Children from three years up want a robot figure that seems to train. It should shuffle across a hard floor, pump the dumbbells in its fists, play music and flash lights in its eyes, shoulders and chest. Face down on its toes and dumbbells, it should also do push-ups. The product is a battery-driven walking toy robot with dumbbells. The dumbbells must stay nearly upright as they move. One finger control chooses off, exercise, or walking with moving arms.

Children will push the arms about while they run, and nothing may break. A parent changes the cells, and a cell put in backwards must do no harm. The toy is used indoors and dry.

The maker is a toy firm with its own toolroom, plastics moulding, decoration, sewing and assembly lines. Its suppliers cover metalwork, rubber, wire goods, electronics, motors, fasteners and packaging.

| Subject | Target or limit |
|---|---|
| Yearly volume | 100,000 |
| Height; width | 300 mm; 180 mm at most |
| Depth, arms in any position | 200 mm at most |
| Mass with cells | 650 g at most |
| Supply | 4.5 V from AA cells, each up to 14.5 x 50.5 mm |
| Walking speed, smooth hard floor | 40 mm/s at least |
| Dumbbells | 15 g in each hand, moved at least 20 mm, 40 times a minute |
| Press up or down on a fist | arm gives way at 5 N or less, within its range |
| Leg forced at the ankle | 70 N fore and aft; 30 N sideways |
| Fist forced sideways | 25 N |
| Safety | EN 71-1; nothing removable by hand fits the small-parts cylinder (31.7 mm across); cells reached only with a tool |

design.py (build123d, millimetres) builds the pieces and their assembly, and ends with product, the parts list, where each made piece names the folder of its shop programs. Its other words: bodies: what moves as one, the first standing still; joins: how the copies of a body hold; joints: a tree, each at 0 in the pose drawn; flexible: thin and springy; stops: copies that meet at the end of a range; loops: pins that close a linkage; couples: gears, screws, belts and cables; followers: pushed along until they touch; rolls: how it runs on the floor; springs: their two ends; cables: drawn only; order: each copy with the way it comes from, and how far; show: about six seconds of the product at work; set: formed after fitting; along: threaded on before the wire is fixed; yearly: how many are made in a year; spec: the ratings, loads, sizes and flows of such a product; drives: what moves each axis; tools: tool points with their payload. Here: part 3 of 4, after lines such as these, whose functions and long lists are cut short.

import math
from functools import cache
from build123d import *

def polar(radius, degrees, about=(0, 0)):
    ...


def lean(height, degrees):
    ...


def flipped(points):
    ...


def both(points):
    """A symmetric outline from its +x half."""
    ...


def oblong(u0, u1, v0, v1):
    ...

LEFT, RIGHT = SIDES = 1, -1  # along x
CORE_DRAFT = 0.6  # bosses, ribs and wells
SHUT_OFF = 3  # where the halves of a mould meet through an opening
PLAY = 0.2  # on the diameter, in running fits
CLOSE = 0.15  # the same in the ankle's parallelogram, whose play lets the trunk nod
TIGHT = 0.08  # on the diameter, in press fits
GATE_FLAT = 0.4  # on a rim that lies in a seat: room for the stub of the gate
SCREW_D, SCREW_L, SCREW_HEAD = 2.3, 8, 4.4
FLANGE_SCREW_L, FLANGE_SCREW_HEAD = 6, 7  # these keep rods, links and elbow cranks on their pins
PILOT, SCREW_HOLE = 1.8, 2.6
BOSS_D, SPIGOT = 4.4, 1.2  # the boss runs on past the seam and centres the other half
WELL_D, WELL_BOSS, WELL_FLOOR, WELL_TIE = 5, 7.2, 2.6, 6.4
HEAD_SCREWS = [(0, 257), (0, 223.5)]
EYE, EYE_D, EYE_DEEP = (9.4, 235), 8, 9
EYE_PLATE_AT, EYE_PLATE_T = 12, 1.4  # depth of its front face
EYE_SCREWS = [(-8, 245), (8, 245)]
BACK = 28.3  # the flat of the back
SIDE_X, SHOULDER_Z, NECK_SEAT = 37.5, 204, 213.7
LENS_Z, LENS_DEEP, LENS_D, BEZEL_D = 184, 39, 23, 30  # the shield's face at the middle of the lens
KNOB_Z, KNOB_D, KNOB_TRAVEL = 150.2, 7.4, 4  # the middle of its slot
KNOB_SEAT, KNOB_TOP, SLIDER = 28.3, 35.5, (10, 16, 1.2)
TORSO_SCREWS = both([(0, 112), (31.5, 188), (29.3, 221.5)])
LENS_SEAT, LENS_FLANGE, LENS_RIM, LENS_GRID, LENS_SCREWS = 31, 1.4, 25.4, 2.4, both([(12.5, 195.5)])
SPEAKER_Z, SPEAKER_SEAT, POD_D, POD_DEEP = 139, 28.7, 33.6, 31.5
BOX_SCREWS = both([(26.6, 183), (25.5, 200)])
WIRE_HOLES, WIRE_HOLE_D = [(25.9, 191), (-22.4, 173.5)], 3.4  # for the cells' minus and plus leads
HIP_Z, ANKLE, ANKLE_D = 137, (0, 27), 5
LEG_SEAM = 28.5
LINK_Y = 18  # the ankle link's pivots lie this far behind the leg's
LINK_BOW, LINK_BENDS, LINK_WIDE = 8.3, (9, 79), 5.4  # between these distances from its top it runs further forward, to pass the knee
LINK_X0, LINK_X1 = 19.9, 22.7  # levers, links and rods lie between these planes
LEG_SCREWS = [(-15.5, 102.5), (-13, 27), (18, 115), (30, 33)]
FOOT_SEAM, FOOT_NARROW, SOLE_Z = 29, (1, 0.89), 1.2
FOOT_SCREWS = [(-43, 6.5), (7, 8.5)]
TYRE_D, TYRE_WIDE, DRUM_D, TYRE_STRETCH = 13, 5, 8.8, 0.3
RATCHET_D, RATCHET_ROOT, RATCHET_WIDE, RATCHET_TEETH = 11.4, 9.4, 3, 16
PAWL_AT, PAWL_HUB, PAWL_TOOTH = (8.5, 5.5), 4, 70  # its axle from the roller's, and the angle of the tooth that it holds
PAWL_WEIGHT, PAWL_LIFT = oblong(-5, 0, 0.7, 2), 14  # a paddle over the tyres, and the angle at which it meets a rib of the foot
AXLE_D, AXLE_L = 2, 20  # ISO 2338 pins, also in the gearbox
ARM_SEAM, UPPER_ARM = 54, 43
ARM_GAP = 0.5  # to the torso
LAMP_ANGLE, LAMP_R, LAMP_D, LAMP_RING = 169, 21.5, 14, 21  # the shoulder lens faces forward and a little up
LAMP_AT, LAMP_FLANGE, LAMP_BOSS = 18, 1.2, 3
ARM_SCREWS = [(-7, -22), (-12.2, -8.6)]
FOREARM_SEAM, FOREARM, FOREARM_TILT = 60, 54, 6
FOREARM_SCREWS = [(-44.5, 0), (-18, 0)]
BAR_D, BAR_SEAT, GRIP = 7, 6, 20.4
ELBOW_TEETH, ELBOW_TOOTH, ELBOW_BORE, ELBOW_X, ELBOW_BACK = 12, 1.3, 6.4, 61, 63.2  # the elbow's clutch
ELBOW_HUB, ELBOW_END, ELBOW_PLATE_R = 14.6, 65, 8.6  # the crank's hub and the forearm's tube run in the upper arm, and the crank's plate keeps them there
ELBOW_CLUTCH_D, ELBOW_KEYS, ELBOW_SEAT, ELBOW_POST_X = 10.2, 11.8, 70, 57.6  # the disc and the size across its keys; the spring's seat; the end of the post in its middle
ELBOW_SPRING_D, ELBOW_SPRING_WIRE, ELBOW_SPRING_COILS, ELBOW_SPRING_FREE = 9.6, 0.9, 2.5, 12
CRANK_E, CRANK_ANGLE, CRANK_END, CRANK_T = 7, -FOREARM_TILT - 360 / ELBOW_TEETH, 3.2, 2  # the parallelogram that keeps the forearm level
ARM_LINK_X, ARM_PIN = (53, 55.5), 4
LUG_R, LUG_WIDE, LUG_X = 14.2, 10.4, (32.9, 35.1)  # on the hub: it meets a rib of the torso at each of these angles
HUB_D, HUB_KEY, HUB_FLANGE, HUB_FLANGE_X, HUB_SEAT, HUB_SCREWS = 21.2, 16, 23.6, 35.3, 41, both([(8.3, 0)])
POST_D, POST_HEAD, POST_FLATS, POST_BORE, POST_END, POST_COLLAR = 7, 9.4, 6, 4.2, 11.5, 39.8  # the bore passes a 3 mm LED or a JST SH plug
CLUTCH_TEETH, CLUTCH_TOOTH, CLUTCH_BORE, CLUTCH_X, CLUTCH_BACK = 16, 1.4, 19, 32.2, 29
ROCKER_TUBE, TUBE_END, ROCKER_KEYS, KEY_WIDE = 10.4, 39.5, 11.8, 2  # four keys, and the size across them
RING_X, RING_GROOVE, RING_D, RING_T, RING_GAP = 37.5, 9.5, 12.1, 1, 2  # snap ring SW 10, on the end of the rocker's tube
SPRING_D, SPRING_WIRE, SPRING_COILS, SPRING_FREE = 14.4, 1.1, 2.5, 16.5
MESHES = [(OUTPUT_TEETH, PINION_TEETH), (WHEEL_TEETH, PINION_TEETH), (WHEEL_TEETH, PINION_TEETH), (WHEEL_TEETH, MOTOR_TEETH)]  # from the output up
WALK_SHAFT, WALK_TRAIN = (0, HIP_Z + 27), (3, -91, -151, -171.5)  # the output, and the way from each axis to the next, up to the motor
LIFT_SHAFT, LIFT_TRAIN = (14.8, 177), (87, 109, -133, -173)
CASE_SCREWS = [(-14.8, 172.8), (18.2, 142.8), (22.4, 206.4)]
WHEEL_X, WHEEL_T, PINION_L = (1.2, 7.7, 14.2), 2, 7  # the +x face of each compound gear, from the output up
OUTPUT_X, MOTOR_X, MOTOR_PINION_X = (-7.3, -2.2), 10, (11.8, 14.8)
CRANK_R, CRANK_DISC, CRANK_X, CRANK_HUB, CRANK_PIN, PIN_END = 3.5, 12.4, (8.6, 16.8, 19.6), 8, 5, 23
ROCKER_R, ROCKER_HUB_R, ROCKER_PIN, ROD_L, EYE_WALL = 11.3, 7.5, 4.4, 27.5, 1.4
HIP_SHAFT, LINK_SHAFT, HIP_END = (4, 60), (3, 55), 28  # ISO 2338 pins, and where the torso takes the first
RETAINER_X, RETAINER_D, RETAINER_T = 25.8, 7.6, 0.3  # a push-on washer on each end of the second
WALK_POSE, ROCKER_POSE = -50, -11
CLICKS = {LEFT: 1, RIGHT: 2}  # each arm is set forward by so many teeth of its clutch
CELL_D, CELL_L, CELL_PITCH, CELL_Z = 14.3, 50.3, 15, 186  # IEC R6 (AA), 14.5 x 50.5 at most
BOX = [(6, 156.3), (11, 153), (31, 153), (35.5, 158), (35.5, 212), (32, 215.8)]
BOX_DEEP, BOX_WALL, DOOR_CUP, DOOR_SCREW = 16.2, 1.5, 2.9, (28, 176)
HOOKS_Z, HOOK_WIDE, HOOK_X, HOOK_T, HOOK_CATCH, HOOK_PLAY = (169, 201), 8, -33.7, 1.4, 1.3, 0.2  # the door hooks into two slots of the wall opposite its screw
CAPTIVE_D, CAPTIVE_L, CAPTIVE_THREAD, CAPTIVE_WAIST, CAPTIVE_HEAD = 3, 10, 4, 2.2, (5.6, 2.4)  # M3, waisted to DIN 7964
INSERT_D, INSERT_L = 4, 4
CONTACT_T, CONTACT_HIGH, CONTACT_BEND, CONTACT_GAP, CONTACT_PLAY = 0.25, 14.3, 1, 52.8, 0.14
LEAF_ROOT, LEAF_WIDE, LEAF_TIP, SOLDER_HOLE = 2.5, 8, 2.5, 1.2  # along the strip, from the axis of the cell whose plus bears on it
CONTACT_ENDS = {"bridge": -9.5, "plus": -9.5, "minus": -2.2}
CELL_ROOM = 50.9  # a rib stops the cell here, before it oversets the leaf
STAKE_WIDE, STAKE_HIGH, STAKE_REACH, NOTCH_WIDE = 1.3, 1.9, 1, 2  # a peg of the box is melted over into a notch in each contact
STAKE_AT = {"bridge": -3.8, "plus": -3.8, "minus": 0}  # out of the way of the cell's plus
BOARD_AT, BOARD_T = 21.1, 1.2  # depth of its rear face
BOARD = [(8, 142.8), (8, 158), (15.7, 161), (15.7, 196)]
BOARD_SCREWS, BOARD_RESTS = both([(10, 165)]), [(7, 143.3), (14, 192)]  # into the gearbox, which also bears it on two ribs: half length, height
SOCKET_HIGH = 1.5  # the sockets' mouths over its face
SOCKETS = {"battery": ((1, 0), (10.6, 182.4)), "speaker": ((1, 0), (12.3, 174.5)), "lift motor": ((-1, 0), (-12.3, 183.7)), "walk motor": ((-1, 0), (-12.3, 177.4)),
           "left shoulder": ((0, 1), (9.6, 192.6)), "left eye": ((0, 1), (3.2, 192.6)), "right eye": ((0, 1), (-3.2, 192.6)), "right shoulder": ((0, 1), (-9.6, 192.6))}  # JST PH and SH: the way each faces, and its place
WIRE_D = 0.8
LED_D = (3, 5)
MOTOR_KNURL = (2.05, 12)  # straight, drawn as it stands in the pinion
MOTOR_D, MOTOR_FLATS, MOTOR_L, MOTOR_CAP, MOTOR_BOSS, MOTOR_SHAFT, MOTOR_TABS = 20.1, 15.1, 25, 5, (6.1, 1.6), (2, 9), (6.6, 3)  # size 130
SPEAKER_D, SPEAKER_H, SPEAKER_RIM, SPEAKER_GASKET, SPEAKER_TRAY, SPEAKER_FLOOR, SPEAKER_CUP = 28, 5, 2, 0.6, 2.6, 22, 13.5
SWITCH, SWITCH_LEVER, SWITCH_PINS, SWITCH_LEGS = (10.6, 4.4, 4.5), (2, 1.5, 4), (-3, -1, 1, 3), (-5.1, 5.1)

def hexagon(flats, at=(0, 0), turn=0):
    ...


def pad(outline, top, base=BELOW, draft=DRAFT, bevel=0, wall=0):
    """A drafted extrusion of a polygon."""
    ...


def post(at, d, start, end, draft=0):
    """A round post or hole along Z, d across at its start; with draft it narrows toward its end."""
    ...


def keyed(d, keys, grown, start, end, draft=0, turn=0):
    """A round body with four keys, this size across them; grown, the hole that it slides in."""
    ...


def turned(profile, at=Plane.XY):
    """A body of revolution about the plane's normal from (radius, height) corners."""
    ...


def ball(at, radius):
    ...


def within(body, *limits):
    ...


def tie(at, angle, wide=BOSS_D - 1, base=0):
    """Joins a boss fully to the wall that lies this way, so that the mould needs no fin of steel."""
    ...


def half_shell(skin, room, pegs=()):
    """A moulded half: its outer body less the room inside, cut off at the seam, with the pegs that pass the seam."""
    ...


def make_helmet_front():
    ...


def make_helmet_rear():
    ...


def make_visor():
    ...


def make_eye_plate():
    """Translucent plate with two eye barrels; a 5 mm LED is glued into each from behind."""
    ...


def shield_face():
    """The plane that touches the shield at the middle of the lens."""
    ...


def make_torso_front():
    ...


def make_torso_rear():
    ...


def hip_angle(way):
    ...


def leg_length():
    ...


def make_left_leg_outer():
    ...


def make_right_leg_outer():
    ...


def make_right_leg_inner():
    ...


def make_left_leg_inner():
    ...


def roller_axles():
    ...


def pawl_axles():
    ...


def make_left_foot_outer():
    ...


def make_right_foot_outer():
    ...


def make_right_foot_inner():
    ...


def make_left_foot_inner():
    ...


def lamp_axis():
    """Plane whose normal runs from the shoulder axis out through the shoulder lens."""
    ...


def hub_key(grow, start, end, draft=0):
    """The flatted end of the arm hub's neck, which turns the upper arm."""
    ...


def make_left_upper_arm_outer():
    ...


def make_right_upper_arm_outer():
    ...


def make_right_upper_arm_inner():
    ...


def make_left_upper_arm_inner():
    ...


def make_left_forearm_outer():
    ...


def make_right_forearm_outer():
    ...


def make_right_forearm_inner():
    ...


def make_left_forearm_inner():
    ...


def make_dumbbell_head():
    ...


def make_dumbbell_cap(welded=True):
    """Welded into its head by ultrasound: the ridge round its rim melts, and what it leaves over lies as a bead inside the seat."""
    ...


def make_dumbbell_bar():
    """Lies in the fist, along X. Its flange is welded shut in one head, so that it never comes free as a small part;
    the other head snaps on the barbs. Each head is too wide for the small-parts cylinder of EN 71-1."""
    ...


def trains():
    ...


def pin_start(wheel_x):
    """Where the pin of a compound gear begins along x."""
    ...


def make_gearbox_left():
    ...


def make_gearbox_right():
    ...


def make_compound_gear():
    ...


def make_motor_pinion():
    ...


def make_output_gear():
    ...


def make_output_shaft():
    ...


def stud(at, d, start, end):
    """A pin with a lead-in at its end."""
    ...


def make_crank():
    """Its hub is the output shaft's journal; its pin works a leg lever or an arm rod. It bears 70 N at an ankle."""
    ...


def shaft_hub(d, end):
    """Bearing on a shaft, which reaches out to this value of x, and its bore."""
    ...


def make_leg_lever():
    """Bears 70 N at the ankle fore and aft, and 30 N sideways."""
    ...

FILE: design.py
@cache
def ankle_link(way):
    """Its eyes lie parallel to the leg, so that the sole stays level."""
    hub, bore = shaft_hub(LINK_SHAFT[0], RETAINER_X - PLAY)
    thick, eye = LINK_X1 - LINK_X0, (leg_length(), 0)
    path = [(0, 0), *((along, -way * LINK_BOW) for along in LINK_BENDS), eye]
    with BuildPart() as link:
        with BuildSketch():
            with BuildLine():
                FilletPolyline(path, radius=12)
            trace(line_width=LINK_WIDE)
            Circle(LINK_SHAFT[0] / 2 + 2.2)
            with Locations(eye):
                Circle(CRANK_PIN / 2 + EYE_WALL + 0.3)
                Circle((CRANK_PIN + CLOSE) / 2, mode=Mode.SUBTRACT)
        extrude(amount=thick)
        with BuildSketch(Plane.XY.offset(thick)):  # rib
            with BuildLine():
                FilletPolyline([*path[:-1], polar(11, bearing(eye, path[-2]), eye)], radius=12)
            trace(line_width=1.8)
        extrude(amount=2.6)
        add(hub)
        add(bore, mode=Mode.SUBTRACT)
    return link.part


def make_left_ankle_link():
    return ankle_link(LEFT)


def make_right_ankle_link():
    return ankle_link(RIGHT)


def ratchet():
    """Root and tip of each tooth; the steep faces meet the pawl when the roller turns backward."""
    return [polar(d / 2, PAWL_TOOTH + 360 * k / RATCHET_TEETH) for k in range(RATCHET_TEETH) for d in (RATCHET_ROOT, RATCHET_D)]


@cache
def make_roller():
    half = RATCHET_WIDE / 2
    with BuildPart() as roller:
        with BuildSketch(Plane.XY.offset(-half)):
            Polygon(*ratchet(), align=None)
        extrude(amount=RATCHET_WIDE)
        add([stud((0, 0), DRUM_D + TYRE_STRETCH, way * half, way * (half + TYRE_WIDE)) for way in SIDES])
        Hole((AXLE_D + PLAY) / 2)
    return roller.part


@cache
def make_tyre():
    with BuildPart() as tyre:
        with BuildSketch(Plane.XZ) as section:
            Polygon((DRUM_D / 2, 0), (TYRE_D / 2, 0), (TYRE_D / 2, TYRE_WIDE - 0.4), (DRUM_D / 2 - lean(TYRE_WIDE, CORE_DRAFT), TYRE_WIDE - 0.4), align=None)
            fillet(section.vertices().group_by(Axis.X)[-1], 0.9)
        revolve(axis=Axis.Z)
    return tyre.part


@cache
def make_pawl():
    """The weight of its paddle lays it on the ratchet, with five times the moment of its pin's friction."""
    heel, root, _ = ratchet()[-1], *ratchet()[:2]
    tip = tuple(a + 0.06 * (b - a) for a, b in zip(root, heel))
    outline = [tip, polar(RATCHET_D / 2 + 0.5, PAWL_TOOTH - 1.5), (PAWL_AT[0], PAWL_AT[1] + 1.6), (PAWL_AT[0], PAWL_AT[1] - 0.6), (heel[0] + 0.3, heel[1] + 0.6)]
    with BuildPart() as pawl:
        with BuildSketch():
            Polygon(*[(u - PAWL_AT[0], v - PAWL_AT[1]) for u, v in outline[::-1]], align=None)
        extrude(amount=RATCHET_WIDE / 2 - 0.2, both=True)
        add([post((0, 0), PAWL_HUB + 0.3, 0, way * (RATCHET_WIDE / 2 + TYRE_WIDE), CORE_DRAFT) for way in SIDES])
        paddle = pad(PAWL_WEIGHT, RATCHET_WIDE / 2 + TYRE_WIDE - 0.3, 0, CORE_DRAFT)
        add([paddle, paddle.mirror(Plane.XY)])
        Hole((AXLE_D + PLAY) / 2)
    return pawl.part


# ---------------------------------------------------------------- arm linkage

def journal(start, end, origin, play=0):
    """The shoulder post's tapered journal between two values of x, in a piece whose zero lies at origin."""
    return post((0, 0), POST_D + play + 2 * lean(start - CRANK_X[1], CORE_DRAFT), start - origin, end - origin, -CORE_DRAFT)


def bar_link(length, pins, thick):
    with BuildPart() as link:
        with BuildSketch():
            SlotCenterPoint((length / 2, 0), (0, 0), LINK_WIDE)
            for along, pin in zip((0, length), pins):
                with Locations((along, 0)):
                    Circle((pin + PLAY) / 2 + EYE_WALL)
                    Circle((pin + PLAY) / 2, mode=Mode.SUBTRACT)
        extrude(amount=thick)
    return link.part


@cache
def make_arm_rod():
    return bar_link(ROD_L, (CRANK_PIN, ROCKER_PIN), LINK_X1 - LINK_X0)


@cache
def make_arm_link():
    return bar_link(UPPER_ARM, (ARM_PIN, ARM_PIN), ARM_LINK_X[1] - ARM_LINK_X[0])


def crank_plate(middle, reach, end, thick):
    """A round middle and a round end, joined by their tangents."""
    angle = math.degrees(math.acos((middle - end) / reach))
    with BuildSketch() as outline:
        Circle(middle)
        with Locations((reach, 0)):
            Circle(end)
        Polygon(polar(middle, -angle), polar(end, -angle, (reach, 0)), polar(end, angle, (reach, 0)), polar(middle, angle), align=None)
    return extrude(outline.sketch, thick, mode=Mode.PRIVATE)


def rocker_bore():
    return journal(CRANK_X[1], POST_COLLAR, CRANK_X[1], PLAY)


@cache
def make_rocker():
    """Turns on the shoulder post. The clutch disc slides on its keys, and a snap ring on its end holds the hub against the spring,
    so that the spring's thrust stays within pieces that turn together."""
    face, pin_end, groove = (x - CRANK_X[1] for x in (CRANK_X[2], PIN_END, RING_X))
    with BuildPart() as rocker:
        add(crank_plate(ROCKER_HUB_R, ROCKER_R, ROCKER_PIN / 2 + 1, face))
        add([post((0, 0), ROCKER_TUBE, face, TUBE_END - CRANK_X[1], CORE_DRAFT), keyed(ROCKER_TUBE, ROCKER_KEYS, 0, face, CLUTCH_X + 0.3 - CRANK_X[1], CORE_DRAFT, 45), stud((ROCKER_R, 0), ROCKER_PIN, face, pin_end)])
        add([rocker_bore(), post((ROCKER_R, 0), PILOT + 0.04, pin_end, 0, CORE_DRAFT)], mode=Mode.SUBTRACT)
        add(turned(oblong(RING_GROOVE / 2, ROCKER_TUBE, groove - 0.1, groove + RING_T)), mode=Mode.SUBTRACT)
    return rocker.part


def face_teeth(way, number=CLUTCH_TEETH, tooth=CLUTCH_TOOTH, d=HUB_FLANGE):
    """The room over (1) or under (-1) a ring of Hirth teeth, whose lines all meet on the axis at z = 0; tooth is their height at diameter d."""
    r, count = d / 2 + 1, 2 * number
    ring = [(*polar(r, 360 * k / count), (-1) ** k * tooth * r / d) for k in range(count)]
    lid = [(x, y, 3 * way) for x, y, _ in ring]
    faces = [lid, *([(0, 0, 0), ring[k - 1], ring[k]] for k in range(count)), *([ring[k - 1], ring[k], lid[k], lid[k - 1]] for k in range(count))]
    return Solid(Shell([Face(Wire.make_polygon(corners)) for corners in faces]))


def clutch_floor():
    """How far the face inside a ring of teeth lies behind their middle."""
    return CLUTCH_TOOTH / 2 + 0.05


@cache
def make_clutch_disc():
    """Nylon, between the acetal of rocker and hub. Teeth and keyways get silicone grease, so that the motor can click an arm back from its stop."""
    back, floor = CLUTCH_BACK - CLUTCH_X, -clutch_floor()
    with BuildPart() as disc:
        add(post((0, 0), HUB_FLANGE, back, 1, 1))
        add([post((0, 0), CLUTCH_BORE, floor, 2), keyed(ROCKER_TUBE, ROCKER_KEYS, PLAY - 2 * lean(CLUTCH_BACK - CLUTCH_TOOTH - CRANK_X[2], CORE_DRAFT), back - 1, 1, turn=45)], mode=Mode.SUBTRACT)
        add(face_teeth(1), mode=Mode.SUBTRACT)
    return disc.part


def hub_bore():
    """It runs on the rocker's tube, up to the well in the hub's end where the snap ring lies."""
    d = ROCKER_TUBE + PLAY - 2 * lean(CLUTCH_X - CRANK_X[2], CORE_DRAFT)
    return post((0, 0), d, 0, RING_X - CLUTCH_X, CORE_DRAFT), post((0, 0), RING_D + 0.8, RING_X - CLUTCH_X, POST_COLLAR - CLUTCH_X)


@cache
def make_arm_hub():
    """The driven half of the clutch. Its neck runs in the torso's wall, and the upper arm is keyed and screwed to its end."""
    floor, flange, end, key = clutch_floor(), *(x - CLUTCH_X for x in (HUB_FLANGE_X, SIDE_X + ARM_GAP, POST_COLLAR - PLAY))
    with BuildPart() as hub:
        with BuildSketch(Plane.XY.offset(floor)):
            Circle(LUG_R)
            Rectangle(LUG_R + 1, LUG_WIDE, align=(Align.MAX, Align.CENTER), mode=Mode.INTERSECT)
        extrude(amount=LUG_X[1] - LUG_X[0])
        add([post((0, 0), HUB_FLANGE, -1, flange), post((0, 0), HUB_D, flange, end), hub_key(0, end, key, 1)])
        add([post((0, 0), CLUTCH_BORE, floor, -2), *hub_bore()], mode=Mode.SUBTRACT)
        add(face_teeth(-1), mode=Mode.SUBTRACT)
        add([post(at, PILOT + 0.08, key, 0, CORE_DRAFT) for at in HUB_SCREWS] + [post(polar(7.9, way * angle), 2.8, 0, end - 1.8, 1) for angle in range(30, 180, 30) for way in SIDES], mode=Mode.SUBTRACT)
    return hub.part


def post_x():
    """The inner face of the shoulder post's crank."""
    return ARM_LINK_X[0] - 0.3 - CRANK_T


def post_bore():
    """The way of the shoulder lamp's lead."""
    return post((0, 0), POST_BORE, POST_END - post_x(), CRANK_T, -0.5)


@cache
def make_shoulder_post():
    """Stands still in the gearbox's socket: the arm turns on it, and its crank holds the forearm level."""
    hexagonal = pad(hexagon(POST_FLATS + 0.08), CRANK_X[1] - POST_END, 0, CORE_DRAFT, bevel=0.3).mirror(Plane.XY).translate((0, 0, CRANK_X[1] - post_x()))
    with BuildPart() as axle:
        add(crank_plate(POST_HEAD / 2, CRANK_E, CRANK_END, CRANK_T))
        add([post((0, 0), POST_HEAD - 0.2, 0, POST_COLLAR - post_x(), CORE_DRAFT), journal(CRANK_X[1], POST_COLLAR, post_x()), hexagonal])
        add(stud((CRANK_E, 0), ARM_PIN, CRANK_T, ARM_LINK_X[1] + 0.2 - post_x()))
        add(post_bore(), mode=Mode.SUBTRACT)
    return axle.part


def elbow_x():
    """The inner face of the elbow crank."""
    return ARM_LINK_X[1] + 0.3


def elbow_well():
    """Room for the screw's head, and the bore that runs on the forearm's post."""
    seat = ELBOW_POST_X - elbow_x()
    return post((0, 0), FLANGE_SCREW_HEAD + 0.4, 0, seat) + post((0, 0), BOSS_D + 2 * PLAY + 0.1, 0, ELBOW_X - elbow_x())


@cache
def make_elbow_crank():
    """The link keeps it level. The forearm follows it by the teeth on its spigot, and clicks over them if it is forced."""
    middle = ELBOW_X - elbow_x()
    with BuildPart() as crank:
        add(crank_plate(ELBOW_PLATE_R, CRANK_E, CRANK_END, CRANK_T))
        add([post((0, 0), ELBOW_HUB, CRANK_T, FOREARM_SEAM - PLAY - elbow_x()), post((0, 0), ELBOW_CLUTCH_D, CRANK_T, middle + 1), stud((CRANK_E, 0), ARM_PIN, 0, ARM_LINK_X[0] - 0.2 - elbow_x())])
        add([elbow_well(), post((0, 0), ELBOW_BORE, middle - ELBOW_TOOTH / 2, middle + 2)], mode=Mode.SUBTRACT)
        add(face_teeth(1, ELBOW_TEETH, ELBOW_TOOTH, ELBOW_CLUTCH_D).translate((0, 0, middle)), mode=Mode.SUBTRACT)
    return crank.part

@cache
def make_elbow_disc():
    """Slides on its keys in the forearm's tube. Teeth and keys get silicone grease, so that the motor can click a forearm back from its stop."""
    back, floor = ELBOW_BACK - ELBOW_X, ELBOW_TOOTH / 2 + 0.05
    with BuildPart() as disc:
        add([post((0, 0), ELBOW_CLUTCH_D, -1, back), keyed(ELBOW_CLUTCH_D, ELBOW_KEYS, 0, floor, back)])
        add([post((0, 0), BOSS_D + 1, -1, back), post((0, 0), ELBOW_BORE, -1, floor)], mode=Mode.SUBTRACT)
        add(face_teeth(-1, ELBOW_TEETH, ELBOW_TOOTH, ELBOW_CLUTCH_D), mode=Mode.SUBTRACT)
    return disc.part


def coil(d, wire_d, length):
    with BuildPart() as spring:
        with BuildSketch():
            Circle(d / 2)
            Circle(d / 2 - wire_d, mode=Mode.SUBTRACT)
        extrude(amount=length)
    return spring.part


@cache
def make_clutch_spring():
    return coil(SPRING_D, SPRING_WIRE, CLUTCH_BACK - CRANK_X[2])


@cache
def make_elbow_spring():
    return coil(ELBOW_SPRING_D, ELBOW_SPRING_WIRE, ELBOW_SEAT - ELBOW_BACK)


# ---------------------------------------------------------------- lenses and knob

@cache
def make_shoulder_lens():
    """A faceted cap; a 3 mm LED is glued into its boss."""
    r, rim = LAMP_D / 2, LAMP_R - LAMP_AT - 0.7
    rings = [(0, 1, 2.1), (0.36 * r, 6, 1.9), (0.7 * r, 12, 1.2), (1.04 * r, 12, 0)]
    crown = [(*polar(radius, 360 * (k + n / 2) / count), rim + rise) for n, (radius, count, rise) in enumerate(rings) for k in range(count)]
    with BuildPart() as lens:
        ConvexPolyhedron(crown + [(x, y, -1) for x, y, _ in crown[-12:]])
        add(post((0, 0), LAMP_D, 0, 6, 1), mode=Mode.INTERSECT)
        add(post((0, 0), LAMP_D + 2 * LAMP_FLANGE, 0, LAMP_FLANGE))
        split(bisect_by=Plane.YZ.offset(r + LAMP_FLANGE - GATE_FLAT), keep=Keep.BOTTOM)
        add(post((0, 0), LAMP_D - 3, 0, 1.8, 5), mode=Mode.SUBTRACT)
        add([post((0, 0), LED_D[0] + 2.6, 2, -LAMP_BOSS, 1), pad(oblong(-0.8, 0.8, r - 1, r + 0.5), 0.5, -1.2, 0)])  # boss and key
        add(post((0, 0), LED_D[0] + PLAY, -LAMP_BOSS, 1.6, CORE_DRAFT), mode=Mode.SUBTRACT)
    return lens.part


@cache
def make_chest_lens():
    """A low dome that leans with the shield, with a grid of prisms inside."""
    face, r, rise = Pos(0, 0, LENS_FLANGE - LENS_SEAT) * shield_face().location, LENS_D / 2 + 1, 2.6
    curve = (r * r + rise * rise) / (2 * rise)
    grid = [(i * LENS_GRID, j * LENS_GRID) for i in range(-3, 4) for j in range(-3, 4) if math.hypot(i, j) < 3.3]
    prisms = [pad(oblong(x - 1.1, x + 1.1, y - 1.1, y + 1.1), 0.7, -0.01, 55).translate((0, 0, -3.8)) for x, y in grid]
    inside = within(post((0, LENS_Z), LENS_D - 2.8, 0, 15, 1), face * Solid.make_box(40, 40, 20, Plane((-20, -20, -23.8))))
    with BuildPart() as lens:
        add(within(post((0, LENS_Z), LENS_D, 0, 15, 1), face * ball((0, 0, 0.2 - curve), curve)))
        with BuildSketch():
            with Locations((0, LENS_Z)):
                Circle(LENS_RIM / 2)
            for x, z in LENS_SCREWS:
                SlotCenterPoint((x / 2, (z + LENS_Z) / 2), (x, z), 6)
            with Locations(LENS_SCREWS):
                Circle(SCREW_HOLE / 2, mode=Mode.SUBTRACT)
        extrude(amount=LENS_FLANGE)
        add([inside, *(face * prism for prism in prisms)], mode=Mode.SUBTRACT)
    return lens.part


def slider_at():
    """Depth of the mode knob's rear face."""
    return KNOB_SEAT - 0.1 - SLIDER[2]


@cache
def make_mode_knob():
    top = KNOB_TOP - slider_at()
    with BuildPart() as knob:
        with BuildSketch():
            RectangleRounded(*SLIDER[:2], 1)
        extrude(amount=SLIDER[2])
        add(stud((0, 0), KNOB_D, SLIDER[2], top))
        add([pad(oblong(-5, 5, v - 0.25, v + 0.25), top + 0.1, top - 0.4, -25) for v in (-2.25, -0.75, 0.75, 2.25)], mode=Mode.SUBTRACT)  # grip
        add(pad(oblong(-SWITCH_LEVER[1] / 2, SWITCH_LEVER[1] / 2, -SWITCH_LEVER[0] / 2, SWITCH_LEVER[0] / 2), top - 2.4, draft=CORE_DRAFT), mode=Mode.SUBTRACT)
    return knob.part


# ---------------------------------------------------------------- battery box: (x, z, depth from its rim toward the torso)

def contacts():
    """Kind, end of the box (1: top), x of the plus that bears on it, and the way along x in which its leaf lies."""
    return [("bridge", 1, 0, -1), ("bridge", -1, CELL_PITCH, -1), ("minus", 1, 2 * CELL_PITCH, -1), ("plus", -1, -CELL_PITCH, 1)]


def cell_depth():
    return BOX_DEEP - BOX_WALL - CELL_D / 2


def insert_depth():
    """The insert lies so deep that the door's screw, undone, hangs free between it and the door."""
    return DOOR_CUP - BOX_WALL + CAPTIVE_L - INSERT_L


def hook_slots():
    """A slide cores them from the side."""
    wide = HOOK_WIDE / 2 + PLAY
    return [pad(oblong(-BOX[3][0] - 1, HOOK_X, z - wide, z + wide), 2 * (HOOK_T + HOOK_PLAY), HOOK_T, 0) for z in HOOKS_Z]


@cache
def box_skin():
    return pad(both(BOX), BOX_DEEP, draft=1) - hook_slots()


@cache
def box_room():
    floor, face = BOX_DEEP - BOX_WALL, CONTACT_GAP / 2
    front, back, wall, low = face - CONTACT_PLAY, face + CONTACT_T + CONTACT_PLAY, face + 7, floor - 2.9
    rib = lambda u0, u1, v0, v1, top=0: pad(oblong(u0, u1, CELL_Z + v0, CELL_Z + v1), 20, top, -CORE_DRAFT)
    ribs = [rib(way * (1.5 * CELL_PITCH + 0.1), way * (1.5 * CELL_PITCH + 1.4), end * 16, end * 22) for way in SIDES for end in SIDES]
    ribs += [rib(way * CELL_PITCH / 2 - 0.6, way * CELL_PITCH / 2 + 0.6, -20, 20, floor - 3.6) for way in SIDES]
    for kind, end, x, way in contacts():  # each plate stands between staggered ribs; the low one at its root keeps a reversed cell off it
        at = lambda u0, u1, v0, v1, top=0: rib(x + way * u0, x + way * u1, end * v0, end * v1, top)
        far = CONTACT_ENDS[kind]
        beyond = far - (3 if kind == "minus" else 1.5)
        ribs += [at(beyond, far - 0.2, front - 1.2, wall), at(beyond, far + 1.1, front - 1.2, front), at(LEAF_ROOT - 0.8, LEAF_ROOT + 0.5, back, wall), at(LEAF_ROOT + 0.15, LEAF_ROOT + 1.45, face - 0.7, wall, low)]
        ribs += [at(STAKE_AT[kind] - STAKE_WIDE / 2, STAKE_AT[kind] + STAKE_WIDE / 2, back, wall)] + [at(CELL_PITCH - 0.65, CELL_PITCH + 0.65, CELL_ROOM - face, wall, low)] * (kind != "plus")
    with BuildPart() as room:
        add(pad(both(BOX), BOX_DEEP, draft=1, wall=BOX_WALL))
        add([*ribs, post(DOOR_SCREW, INSERT_D + 3.2, DOOR_CUP, 20, -CORE_DRAFT), tie(DOOR_SCREW, 0, 1.3, DOOR_CUP)], mode=Mode.SUBTRACT)
        add([post(at, d, floor - 1, BOX_DEEP + 0.5) for at, d in [(at, WIRE_HOLE_D) for at in WIRE_HOLES] + [(at, SCREW_HOLE) for at in BOX_SCREWS]])
        add([post(DOOR_SCREW, INSERT_D + 0.5, DOOR_CUP - 1, insert_depth(), CORE_DRAFT), post(DOOR_SCREW, INSERT_D, DOOR_CUP, insert_depth() + INSERT_L), post(DOOR_SCREW, CAPTIVE_D + 0.4, DOOR_CUP, floor - 0.5)])
    return room.part


def stakes(staked):
    """Over each contact: the peg on the rib behind it, or the same plastic melted over into the contact's notch."""
    back, half = CONTACT_GAP / 2 + CONTACT_T + CONTACT_PLAY, STAKE_WIDE / 2
    reach, top, foot = (-STAKE_REACH, STAKE_HIGH, 0) if staked else (STAKE_WIDE, 0, -STAKE_HIGH * STAKE_REACH / STAKE_WIDE)
    places = [(x + way * STAKE_AT[kind], end) for kind, end, x, way in contacts()]
    return [pad(oblong(x - half, x + half, CELL_Z + end * back, CELL_Z + end * (back + reach)), top, foot, 0) for x, end in places]


@cache
def make_battery_box(staked=True):
    return half_shell(box_skin(), box_room(), stakes(staked))


def door_wells():
    """What the mould's upper half forms under the door's rim: the screw's well, and the top of each hook."""
    notches = [pad(oblong(-HOOK_X, BOX[3][0] + 2, z - HOOK_WIDE / 2 - 0.1, z + HOOK_WIDE / 2 + 0.1), BOX_WALL + 2, 0, -SHUT_OFF).translate((0, 0, -HOOK_T - HOOK_PLAY)) for z in HOOKS_Z]
    return [post(flipped([DOOR_SCREW])[0], CAPTIVE_HEAD[0] + 0.5, BOX_WALL - DOOR_CUP, BOX_WALL), *notches]


@cache
def make_battery_door():
    """It faces the other way than the box. The screw's thread is wider than its hole here, so the screw stays in the door."""
    (screw,), foot = flipped([DOOR_SCREW]), -2 * HOOK_T - HOOK_PLAY
    with BuildPart() as door:
        add(pad(both(BOX), BOX_WALL, 0, bevel=0.7))
        add(post(screw, CAPTIVE_HEAD[0] + 2.8, 0, -DOOR_CUP))
        add([pad(oblong(x - 0.6, x + 0.6, CELL_Z - 20, CELL_Z + 20), 0, -2.4, 0) for x in (-CELL_PITCH / 2, CELL_PITCH / 2)])  # these keep the cells apart
        add([pad(oblong(-HOOK_X - HOOK_T, HOOK_CATCH + 0.3 - HOOK_X, z - HOOK_WIDE / 2, z + HOOK_WIDE / 2), 0, foot, 0) for z in HOOKS_Z])
        add([*door_wells(), post(screw, CAPTIVE_WAIST + 0.3, -DOOR_CUP, 0)], mode=Mode.SUBTRACT)
    return door.part


def leaf_path():
    """The middle of a contact's strip: root, first bend, nose on the cell's minus, tip; and the leaf's slope."""
    low, start, radius = CONTACT_T / 2, LEAF_ROOT + 1, CONTACT_BEND + CONTACT_T / 2
    slope = math.atan2(CONTACT_GAP - CELL_L, CELL_PITCH - start)
    nose = (CELL_PITCH, low + CONTACT_GAP - CELL_L + radius * (1 / math.cos(slope) - 1))
    slope = math.degrees(math.atan2(nose[1] - low, nose[0] - start))
    return [(LEAF_ROOT, low), (start, low), nose, polar(LEAF_TIP, -slope, nose)], slope


def solder_hole(kind):
    return CONTACT_ENDS[kind] + 2.4, CONTACT_HIGH / 2 - (3.6 if kind == "minus" else 1.6)


def notch_depth():
    return STAKE_HIGH + CONTACT_HIGH / 2 - cell_depth()


def contact(kind):
    with BuildPart() as strip:
        with BuildSketch():
            with Locations(((CONTACT_ENDS[kind] + LEAF_ROOT) / 2, 0)):
                Rectangle(LEAF_ROOT - CONTACT_ENDS[kind], CONTACT_HIGH)
            with Locations([(solder_hole(kind)[0], way * solder_hole(kind)[1]) for way in SIDES]):
                Circle(SOLDER_HOLE / 2, mode=Mode.SUBTRACT)
            with Locations([(STAKE_AT[kind], way * CONTACT_HIGH / 2) for way in SIDES]):
                Rectangle(NOTCH_WIDE, 2 * notch_depth(), mode=Mode.SUBTRACT)
        extrude(amount=CONTACT_T)
        if kind != "plus":
            with BuildSketch(Plane.XZ):
                with BuildLine():
                    FilletPolyline(leaf_path()[0], radius=CONTACT_BEND + CONTACT_T / 2)
                trace(line_width=CONTACT_T)
            extrude(amount=LEAF_WIDE / 2, both=True)
    return strip.part


def make_bridge_contact():
    return contact("bridge")


def make_minus_contact():
    return contact("minus")


def make_plus_contact():
    return contact("plus")


# ---------------------------------------------------------------- board

def socket_at(name):
    return SOCKETS[name][1]


@cache
def make_board():
    with BuildPart() as board:
        with BuildSketch() as outline:
            Polygon(*both(BOARD), align=None)
            fillet(outline.vertices(), 1)
            with Locations(BOARD_SCREWS):
                Circle(SCREW_HOLE / 2, mode=Mode.SUBTRACT)
            for places, d in ((SWITCH_PINS, 0.9), (SWITCH_LEGS, 1.5)):
                with Locations([(0, KNOB_Z - along) for along in places]):
                    Circle(d / 2, mode=Mode.SUBTRACT)
        extrude(amount=BOARD_T)
    return board.part


# ---------------------------------------------------------------- bought parts

def tapping_screw(length, washer=0):
    """Pan head with a cross recess; washer is the diameter of its flange, if it has one."""
    r, head, top = SCREW_D / 2, SCREW_HEAD / 2, 1.9
    flange = [(washer / 2, 0), (washer / 2, 0.5), (head, 0.5)] if washer else [(head, 0)]
    with BuildPart() as screw:
        add(turned([(0, -length), (0.25, -length), (r, 1.85 - length), (r, 0), *flange, (head, 1.1), (1.45, top), (0, top)]))
        with Locations((0, 0, top)):
            Box(2.4, 0.5, 1.8, mode=Mode.SUBTRACT)
            Box(0.5, 2.4, 1.8, mode=Mode.SUBTRACT)
    return screw.part


def captive_screw():
    (head, high), r, waist = CAPTIVE_HEAD, CAPTIVE_D / 2, CAPTIVE_WAIST / 2
    with BuildPart() as screw:
        add(turned([(0, -CAPTIVE_L), (r - 0.3, -CAPTIVE_L), (r, 0.3 - CAPTIVE_L), (r, CAPTIVE_THREAD - CAPTIVE_L), (waist, CAPTIVE_THREAD - CAPTIVE_L), (waist, 0), (head / 2, 0), (head / 2, high - 1), (head / 2 - 1, high), (0, high)]))
        with Locations((0, 0, high)):
            Box(3, 0.6, 2.6, mode=Mode.SUBTRACT)
            Box(0.6, 3, 2.6, mode=Mode.SUBTRACT)
    return screw.part


def make_insert():
    return turned(oblong(CAPTIVE_D / 2, INSERT_D / 2, -INSERT_L, 0))


def make_snap_ring():
    with BuildPart() as ring:
        with BuildSketch():
            Circle(RING_D / 2)
            Circle(RING_GROOVE / 2, mode=Mode.SUBTRACT)
            Rectangle(RING_GAP, RING_D, align=(Align.CENTER, Align.MIN), mode=Mode.SUBTRACT)
        extrude(amount=RING_T)
    return ring.part


def make_retainer():
    """Its six tongues bite on the shaft."""
    with BuildPart() as washer:
        with BuildSketch():
            Circle(RETAINER_D / 2)
            Circle((LINK_SHAFT[0] - TIGHT) / 2, mode=Mode.SUBTRACT)
            with PolarLocations(LINK_SHAFT[0] / 2, 6):
                Rectangle(2.2, 0.4, mode=Mode.SUBTRACT)
        extrude(amount=RETAINER_T)
    return washer.part


def dowel(d, length):
    with BuildPart() as pin:
        Cylinder(d / 2, length, align=(Align.CENTER, Align.CENTER, Align.MIN))
        chamfer(pin.edges().filter_by(GeomType.CIRCLE), d / 10)
    return pin.part


def led(d):
    high = {3: 5.2, 5: 8.6}[d]
    with BuildPart() as lamp:
        add([post((0, 0), d + 0.8, 0, 1), post((0, 0), d, 1, high)])
        fillet(lamp.edges().group_by(Axis.Z)[-1], d / 2 - 0.15)
        with Locations((-1.25, 0, -2), (1.25, 0, -2)):
            Box(0.5, 0.5, 4)
    return lamp.part


def make_cell():
    r, shoulder = CELL_D / 2, CELL_L - 1.2
    with BuildPart() as cell:
        add(turned([(0, 0), (r - 0.4, 0), (r, 0.5), (r, shoulder - 0.5), (r - 0.4, shoulder), (2.55, shoulder), (2.55, CELL_L), (0, CELL_L)]))
    return cell.part


def make_motor():
    with BuildPart() as motor:
        for less, top, length in ((0, 0, MOTOR_L - MOTOR_CAP), (1, MOTOR_CAP - MOTOR_L, MOTOR_CAP)):  # steel can, plastic end cap
            with BuildSketch(Plane.XY.offset(top)):
                Circle((MOTOR_D - less) / 2)
                Rectangle(MOTOR_D + 1, MOTOR_FLATS - less, mode=Mode.INTERSECT)
            extrude(amount=-length)
        fillet(motor.faces().sort_by(Axis.Z)[-1].edges(), 0.9)
        add([post((0, 0), MOTOR_BOSS[0], 0, MOTOR_BOSS[1]), post((0, 0), MOTOR_BOSS[0], -MOTOR_L, -MOTOR_L - 1.5)])
        add(post((0, 0), MOTOR_SHAFT[0] + 0.04, -2.6, 2), mode=Mode.SUBTRACT)
        with Locations([(way * MOTOR_TABS[0], 0, -MOTOR_L - MOTOR_TABS[1] / 2) for way in SIDES]):
            Box(0.4, 2, MOTOR_TABS[1])
    return motor.part


def make_motor_shaft():
    with BuildPart() as shaft:
        add(post((0, 0), MOTOR_SHAFT[0], -2.5, MOTOR_SHAFT[1]))
        chamfer(shaft.edges().group_by(Axis.Z)[-1], 0.2)
        with BuildSketch(Plane.XY.offset(MOTOR_PINION_X[0] - MOTOR_X)):
            Polygon(*[polar((MOTOR_KNURL[0], MOTOR_SHAFT[0] - 0.02)[k % 2] / 2, 180 * k / MOTOR_KNURL[1]) for k in range(2 * MOTOR_KNURL[1])], align=None)
        extrude(amount=MOTOR_PINION_X[1] - MOTOR_PINION_X[0])
    return shaft.part


def speaker_pads():
    return [(way * 1.35, -(SPEAKER_FLOOR + SPEAKER_CUP) / 4, -SPEAKER_TRAY - 1.2) for way in SIDES]


def make_speaker():
    """Gasket, basket, cone and magnet as one body; the sound goes to +Z."""
    r, inner, floor, rim = SPEAKER_D / 2, SPEAKER_D / 2 - SPEAKER_RIM, -SPEAKER_TRAY - 0.5, -SPEAKER_GASKET
    with BuildPart() as speaker:
        add(turned([(0, -SPEAKER_H), (SPEAKER_CUP / 2, -SPEAKER_H), (SPEAKER_CUP / 2, floor), (SPEAKER_FLOOR / 2 + 0.4, floor), (inner - 0.3, rim - 0.5), (r, rim - 0.5), (r, 0), (inner, 0), (inner, rim), (inner - 2.8, rim), (4.9, -1.8), (0, -0.6)]))
        with Locations((0, speaker_pads()[0][1], floor - 0.3)):
            Box(5.1, 3.6, 0.6)
        add([post(pad_at[:2], 2, floor, floor - 0.8) for pad_at in speaker_pads()])
    return speaker.part


def make_switch_body():
    long, wide, high = SWITCH
    with BuildPart() as body:
        with Locations((0, 0, high / 2)):
            Box(long - 0.4, wide - 0.4, high)
        with Locations((0, 0, high / 2 + 0.4)):
            Box(long, wide, high - 0.8)  # steel frame
        with Locations((0, 0, high)):
            Box(SWITCH_LEVER[0] + KNOB_TRAVEL + 0.2, SWITCH_LEVER[1] + 0.2, 2, mode=Mode.SUBTRACT)
        with Locations([(x, 0, -1.2) for x in SWITCH_PINS]):
            Box(0.6, 0.4, 4)
        with Locations([(x, 0, -1) for x in SWITCH_LEGS]):
            Box(0.3, 1.1, 4)
    return body.part


def make_switch_lever():
    with BuildPart() as lever:
        with Locations((-KNOB_TRAVEL / 2, 0, SWITCH[2] - 0.95)):
            Box(*SWITCH_LEVER[:2], SWITCH_LEVER[2] + 0.95, align=(Align.CENTER, Align.CENTER, Align.MIN))
    return lever.part


# ---------------------------------------------------------------- places

def on_x(x, at, turn=0, way=1):
    """A piece on an axis along x: its Z points that way, and its X lies at this angle in (y, z)."""
    return Plane((x, *at), x_dir=(0, *polar(1, turn)), z_dir=(way, 0, 0)).location


def outward(way, x, at, turn=0):
    return on_x(way * x, at, turn, way)


def in_front(depth=0, at=(0, 0)):
    return Plane((at[0], -depth, at[1]), x_dir=(1, 0, 0), z_dir=(0, -1, 0)).location


def behind(depth=0, at=(0, 0)):
    return Plane((at[0], depth, at[1]), x_dir=(-1, 0, 0), z_dir=(0, 1, 0)).location


def point(place, *at):
    return [round(value, 3) for value in (place * Pos(*at)).position]


def leg_at(way):
    return on_x(way * LEG_SEAM, (0, HIP_Z), hip_angle(way)) * Pos(0, -HIP_Z)


def ankle_at(way):
    return polar(leg_length(), hip_angle(way) - 90, (0, HIP_Z))


def foot_at(way):
    return on_x(way * FOOT_SEAM, ankle_at(way)) * Pos(-ANKLE[0], -ANKLE[1])


def walk_turn(way):
    return WALK_POSE + 90 * (1 - way)


def rocker_pin():
    return polar(ROCKER_R, ROCKER_POSE, (0, SHOULDER_Z))


def bearing(start, end):
    return math.degrees(math.atan2(end[1] - start[1], end[0] - start[0]))


def lift_turn():
    reach = math.dist(LIFT_SHAFT, rocker_pin())
    return bearing(LIFT_SHAFT, rocker_pin()) + math.degrees(math.acos((CRANK_R ** 2 + reach ** 2 - ROD_L ** 2) / (2 * CRANK_R * reach)))


def lift_pin():
    return polar(CRANK_R, lift_turn(), LIFT_SHAFT)


def arm_angle(way):
    return ROCKER_POSE - CLICKS[way] * 360 / CLUTCH_TEETH


def arm_at(way):
    return on_x(way * ARM_SEAM, (0, SHOULDER_Z), arm_angle(way))


def elbow_at(way):
    return polar(UPPER_ARM, arm_angle(way) - 90, (0, SHOULDER_Z))


def forearm_at(way):
    return on_x(way * FOREARM_SEAM, elbow_at(way), -FOREARM_TILT)


def grip_at(way, end=1):
    return forearm_at(way) * Pos(-FOREARM, 0) * Rot(-90 * end, 0, 0)


def lamp_at(way):
    return arm_at(way) * lamp_axis().location * Pos(0, 0, LAMP_AT)


def shoulder_led_at(way):
    return lamp_at(way) * Pos(0, 0, -LAMP_BOSS - 1) * Rot(0, 0, 90)


def eye_led_at(way):
    return in_front(EYE_PLATE_AT - EYE_PLATE_T - 1, (way * EYE[0], EYE[1]))


def gear_turns(drive):
    """The angle of a tooth on each axis of a drive, so that all are in mesh."""
    turns = [(walk_turn(LEFT), lift_turn())[drive]]
    for way, (wheel, pinion) in zip((WALK_TRAIN, LIFT_TRAIN)[drive], MESHES):
        turns.append(way + 180 + 180 / pinion + (way - turns[-1]) * wheel / pinion)
    return turns


def motor_at(drive):
    return on_x(MOTOR_X, trains()[drive][4], 90)


def switch_at():
    return in_front(BOARD_AT + BOARD_T, (0, KNOB_Z)) * Rot(0, 0, -90)


def speaker_at():
    return behind(SPEAKER_SEAT, (0, SPEAKER_Z)) * Rot(0, 0, 180)


def contact_at(kind, end, x, way):
    return Plane((x, BACK + BOX_DEEP - cell_depth(), CELL_Z + end * (CONTACT_GAP / 2 + CONTACT_T)), x_dir=(way, 0, 0), z_dir=(0, 0, -end)).location


def cell_at(x):
    plus = 1 if x == 0 else -1
    return Plane((x, BACK + BOX_DEEP - cell_depth(), CELL_Z + plus * (CONTACT_GAP / 2 - CELL_L)), x_dir=(1, 0, 0), z_dir=(0, 0, plus)).location


def from_inside(place, way, screws):
    """Screws of a limb, which go in from its inner side."""
    return [place * Pos(*at, -way * WELL_FLOOR) * Rot(90 * (1 + way), 0, 0) for at in screws]


@cache
def screw_places():
    places = {"torso": [behind(WELL_FLOOR, at) for at in TORSO_SCREWS], "head": [behind(WELL_FLOOR, at) for at in HEAD_SCREWS],
              "eyes": [behind(EYE_PLATE_T - EYE_PLATE_AT, at) for at in EYE_SCREWS], "lens": [behind(LENS_FLANGE - LENS_SEAT, at) for at in LENS_SCREWS],
              "board": [in_front(BOARD_AT + BOARD_T, at) for at in BOARD_SCREWS], "gearbox": [on_x(WELL_FLOOR, at) for at in CASE_SCREWS],
              "box": [behind(BACK + BOX_WALL, at) for at in BOX_SCREWS]}
    for way in SIDES:
        places |= {("leg", way): from_inside(leg_at(way), way, LEG_SCREWS), ("foot", way): from_inside(foot_at(way), way, FOOT_SCREWS),
                   ("arm", way): from_inside(arm_at(way), way, ARM_SCREWS), ("forearm", way): from_inside(forearm_at(way), way, FOREARM_SCREWS),
                   ("hub", way): [outward(way, HUB_SEAT, (0, SHOULDER_Z), arm_angle(way)) * Pos(*at) for at in HUB_SCREWS]}
    return places


def screws(*groups):
    owners = [group for group, places in screw_places().items() for _ in places]
    return [f"Screw-{n}" for n, owner in enumerate(owners, 1) if owner in groups]


def foot_axles(axles):
    """(x, (y, z)) of these axles in the left foot, then in the right."""
    return [(way * FOOT_SEAM, tuple(point(foot_at(way), *at)[1:])) for way in SIDES for at in axles]


def link_pin_at(way):
    return ankle_at(way)[0] + LINK_Y, ankle_at(way)[1]


if __name__ == "__main__":
    shoulder, drives = (0, SHOULDER_Z), (0, 1)
    screw, flange_screw = tapping_screw(SCREW_L), tapping_screw(FLANGE_SCREW_L, FLANGE_SCREW_HEAD)
    axle, small_led, large_led, cell = dowel(AXLE_D, AXLE_L), led(LED_D[0]), led(LED_D[1]), make_cell()
    motor, motor_shaft, bridge, ring, retainer = make_motor(), make_motor_shaft(), make_bridge_contact(), make_snap_ring(), make_retainer()
    assembly = Compound(children=[
        in_front() * make_torso_front(),  # Torso front-1
        behind() * make_torso_rear(),  # Torso rear-1
        in_front(LENS_SEAT - LENS_FLANGE) * make_chest_lens(),  # Chest lens-1
        in_front(slider_at(), (0, KNOB_Z + KNOB_TRAVEL / 2)) * make_mode_knob(),  # Mode knob-1
        in_front(BOARD_AT) * make_board(),  # Board-1
        switch_at() * make_switch_body(),  # Mode switch-1
        switch_at() * make_switch_lever(),  # Switch lever-1
        speaker_at() * make_speaker(),  # Speaker-1
        in_front(-BACK - BOX_DEEP) * make_battery_box(),  # Battery box-1
        behind(BACK + BOX_DEEP) * make_battery_door(),  # Battery door-1
        behind(BACK + BOX_DEEP - insert_depth(), DOOR_SCREW) * make_insert(),  # Door insert-1
        behind(BACK + BOX_DEEP + BOX_WALL - DOOR_CUP, DOOR_SCREW) * captive_screw(),  # Door screw-1
        *[contact_at(*seat) * bridge for seat in contacts()[:2]],  # Bridge contact
        contact_at(*contacts()[2]) * make_minus_contact(),  # Minus contact-1
        contact_at(*contacts()[3]) * make_plus_contact(),  # Plus contact-1
        *[cell_at(x) * cell for x in (-CELL_PITCH, 0, CELL_PITCH)],  # Cell
        in_front() * make_helmet_front(),  # Helmet front-1
        behind() * make_helmet_rear(),  # Helmet rear-1
        in_front(EYE_PLATE_AT) * make_visor(),  # Visor-1
        in_front(EYE_PLATE_AT - EYE_PLATE_T) * make_eye_plate(),  # Eye plate-1
        *[eye_led_at(way) * large_led for way in SIDES],  # Eye LED
        on_x(0, (0, 0)) * make_gearbox_left(),  # Gearbox left-1
        on_x(0, (0, 0)) * make_gearbox_right(),  # Gearbox right-1
        *[motor_at(drive) * motor for drive in drives],  # Motor
        *[motor_at(drive) * motor_shaft for drive in drives],  # Motor shaft
        *[on_x(MOTOR_PINION_X[1], trains()[drive][4], gear_turns(drive)[4]) * make_motor_pinion() for drive in drives],  # Motor pinion
        *[on_x(x, trains()[drive][k], gear_turns(drive)[k]) * make_compound_gear() for drive in drives for k, x in enumerate(WHEEL_X, 1)],  # Compound gear
        *[on_x(pin_start(x), trains()[drive][k]) * axle for drive in drives for k, x in enumerate(WHEEL_X, 1)],  # Gear pin
        *[on_x(OUTPUT_X[1], trains()[drive][0], gear_turns(drive)[0]) * make_output_gear() for drive in drives],  # Output gear
        *[on_x(0, trains()[drive][0], gear_turns(drive)[0] + 30) * make_output_shaft() for drive in drives],  # Output shaft
        *[outward(way, CRANK_X[1], trains()[drive][0], (walk_turn(way), lift_turn())[drive]) * make_crank() for drive in drives for way in SIDES],  # Crank
        on_x(-HIP_SHAFT[1] / 2, (0, HIP_Z)) * dowel(*HIP_SHAFT),  # Hip shaft-1
        on_x(-LINK_SHAFT[1] / 2, (LINK_Y, HIP_Z)) * dowel(*LINK_SHAFT),  # Link shaft-1
        *[outward(way, LINK_X0, (0, HIP_Z), 90 + hip_angle(way)) * make_leg_lever() for way in SIDES],  # Leg lever
        outward(LEFT, LINK_X0, (LINK_Y, HIP_Z), hip_angle(LEFT) - 90) * make_left_ankle_link(),  # Left ankle link-1
        outward(RIGHT, LINK_X0, (LINK_Y, HIP_Z), hip_angle(RIGHT) - 90) * make_right_ankle_link(),  # Right ankle link-1
        *[outward(way, RETAINER_X, (LINK_Y, HIP_Z)) * retainer for way in SIDES],  # Link retainer
        leg_at(LEFT) * make_left_leg_outer(),  # Left leg outer-1
        leg_at(LEFT) * make_left_leg_inner(),  # Left leg inner-1
        leg_at(RIGHT) * make_right_leg_outer(),  # Right leg outer-1
        leg_at(RIGHT) * make_right_leg_inner(),  # Right leg inner-1
        foot_at(LEFT) * make_left_foot_outer(),  # Left foot outer-1
        foot_at(LEFT) * make_left_foot_inner(),  # Left foot inner-1
        foot_at(RIGHT) * make_right_foot_outer(),  # Right foot outer-1
        foot_at(RIGHT) * make_right_foot_inner(),  # Right foot inner-1
        *[on_x(x, at) * make_roller() for x, at in foot_axles(roller_axles())],  # Roller
        *[on_x(x + way * RATCHET_WIDE / 2, at, 0, way) * make_tyre() for x, at in foot_axles(roller_axles()) for way in SIDES],  # Tyre
        *[on_x(x, at) * make_pawl() for x, at in foot_axles(pawl_axles())],  # Pawl
        *[on_x(x - AXLE_L / 2, at) * axle for x, at in foot_axles(roller_axles() + pawl_axles())],  # Foot pin
        *[outward(way, LINK_X0, lift_pin(), bearing(lift_pin(), rocker_pin())) * make_arm_rod() for way in SIDES],  # Arm rod
        *[outward(way, CRANK_X[1], shoulder, ROCKER_POSE) * make_rocker() for way in SIDES],  # Rocker
        *[outward(way, CRANK_X[2], shoulder) * make_clutch_spring() for way in SIDES],  # Clutch spring
        *[outward(way, CLUTCH_X, shoulder, ROCKER_POSE) * make_clutch_disc() for way in SIDES],  # Clutch disc
        *[outward(way, CLUTCH_X, shoulder, arm_angle(way)) * make_arm_hub() for way in SIDES],  # Arm hub
        *[outward(way, RING_X, shoulder) * ring for way in SIDES],  # Snap ring
        *[outward(way, post_x(), shoulder, CRANK_ANGLE) * make_shoulder_post() for way in SIDES],  # Shoulder post
        *[outward(way, ARM_LINK_X[0], polar(CRANK_E, CRANK_ANGLE, shoulder), arm_angle(way) - 90) * make_arm_link() for way in SIDES],  # Arm link
        *[outward(way, elbow_x(), elbow_at(way), CRANK_ANGLE) * make_elbow_crank() for way in SIDES],  # Elbow crank
        *[outward(way, ELBOW_X, elbow_at(way), -FOREARM_TILT) * make_elbow_disc() for way in SIDES],  # Elbow disc
        *[outward(way, ELBOW_BACK, elbow_at(way)) * make_elbow_spring() for way in SIDES],  # Elbow spring
        arm_at(LEFT) * make_left_upper_arm_outer(),  # Left upper arm outer-1
        arm_at(LEFT) * make_left_upper_arm_inner(),  # Left upper arm inner-1
        arm_at(RIGHT) * make_right_upper_arm_outer(),  # Right upper arm outer-1
        arm_at(RIGHT) * make_right_upper_arm_inner(),  # Right upper arm inner-1
        *[lamp_at(way) * make_shoulder_lens() for way in SIDES],  # Shoulder lens
        *[shoulder_led_at(way) * small_led for way in SIDES],  # Shoulder LED
        forearm_at(LEFT) * make_left_forearm_outer(),  # Left forearm outer-1
        forearm_at(LEFT) * make_left_forearm_inner(),  # Left forearm inner-1
        forearm_at(RIGHT) * make_right_forearm_outer(),  # Right forearm outer-1
        forearm_at(RIGHT) * make_right_forearm_inner(),  # Right forearm inner-1
        *[grip_at(way) * Rot(0, -90, 0) * make_dumbbell_bar() for way in SIDES],  # Dumbbell bar
        *[grip_at(way, end) * Pos(0, 0, GRIP / 2) * make_dumbbell_head() for way in SIDES for end in SIDES],  # Dumbbell head
        *[grip_at(way, end) * Pos(0, 0, GRIP / 2) * make_dumbbell_cap() for way in SIDES for end in SIDES],  # Dumbbell cap
        *[place * screw for places in screw_places().values() for place in places],  # Screw
        *[outward(way, PIN_END, at) * flange_screw for way in SIDES for at in (lift_pin(), rocker_pin())],  # Rod screw
        *[outward(-way, -CRANK_X[2], link_pin_at(way)) * flange_screw for way in SIDES],  # Link screw
        *[outward(-way, -ELBOW_POST_X, elbow_at(way)) * flange_screw for way in SIDES],  # Elbow screw
    ])


# ---------------------------------------------------------------- product

X = [1, 0, 0]
HAND = {LEFT: "left", RIGHT: "right"}


def copies(piece, *numbers):
    return [f"{piece}-{number}" for number in numbers]


def one(piece, way):
    """The left copy is the first, and the right copy the second."""
    return f"{piece}-{1 if way == LEFT else 2}"


def two(piece, way):
    return copies(piece, *((1, 2) if way == LEFT else (3, 4)))


def halves(limb, way):
    return [f"{HAND[way].title()} {limb} {side}-1" for side in ("outer", "inner")]


def made(material, finish, *names):
    return {name: {"folder": name.lower().replace(" ", "_"), "material": material, "finish": finish} for name in names}


def hinge(name, on, moves, x, at, **words):
    return {"name": name, "type": "hinge", "on": on, "moves": moves, "at": [x, *at], "axis": X, **words}


def put(names, way=None, travel=30):
    names = [names] if isinstance(names, str) else names
    return {"put": names, "from": way, "travel": travel} if way else {"put": names}

def wire(colour, *stations):
    """A lead through (body, point) stations."""
    spots = [Vector(at) for _, at in stations]
    ways = [((b - here).normalized() if k < len(spots) - 1 else Vector()) + ((here - a).normalized() if k else Vector()) for k, (a, here, b) in enumerate(zip(spots[:1] + spots, spots, spots[1:] + spots[-1:]))]
    return {"d": WIRE_D, "finish": f"{colour} plastic", "through": [[body, [round(v, 2) for v in at], [round(v, 2) for v in way.normalized()]] for (body, _), at, way in zip(stations, spots, ways)]}


def on_torso(*spots):
    return [("torso", at) for at in spots]


def plug(name, pole):
    """The last two stations of a lead: before its socket's mouth, and on its pin."""
    (u, v), (x, z), y = SOCKETS[name][0], socket_at(name), -BOARD_AT - BOARD_T - SOCKET_HIGH
    return on_torso(*[(x + out * u + pole * v / 2, y, z + out * v - pole * u / 2) for out in (6.5 if name == "battery" else 4.5, 0)])
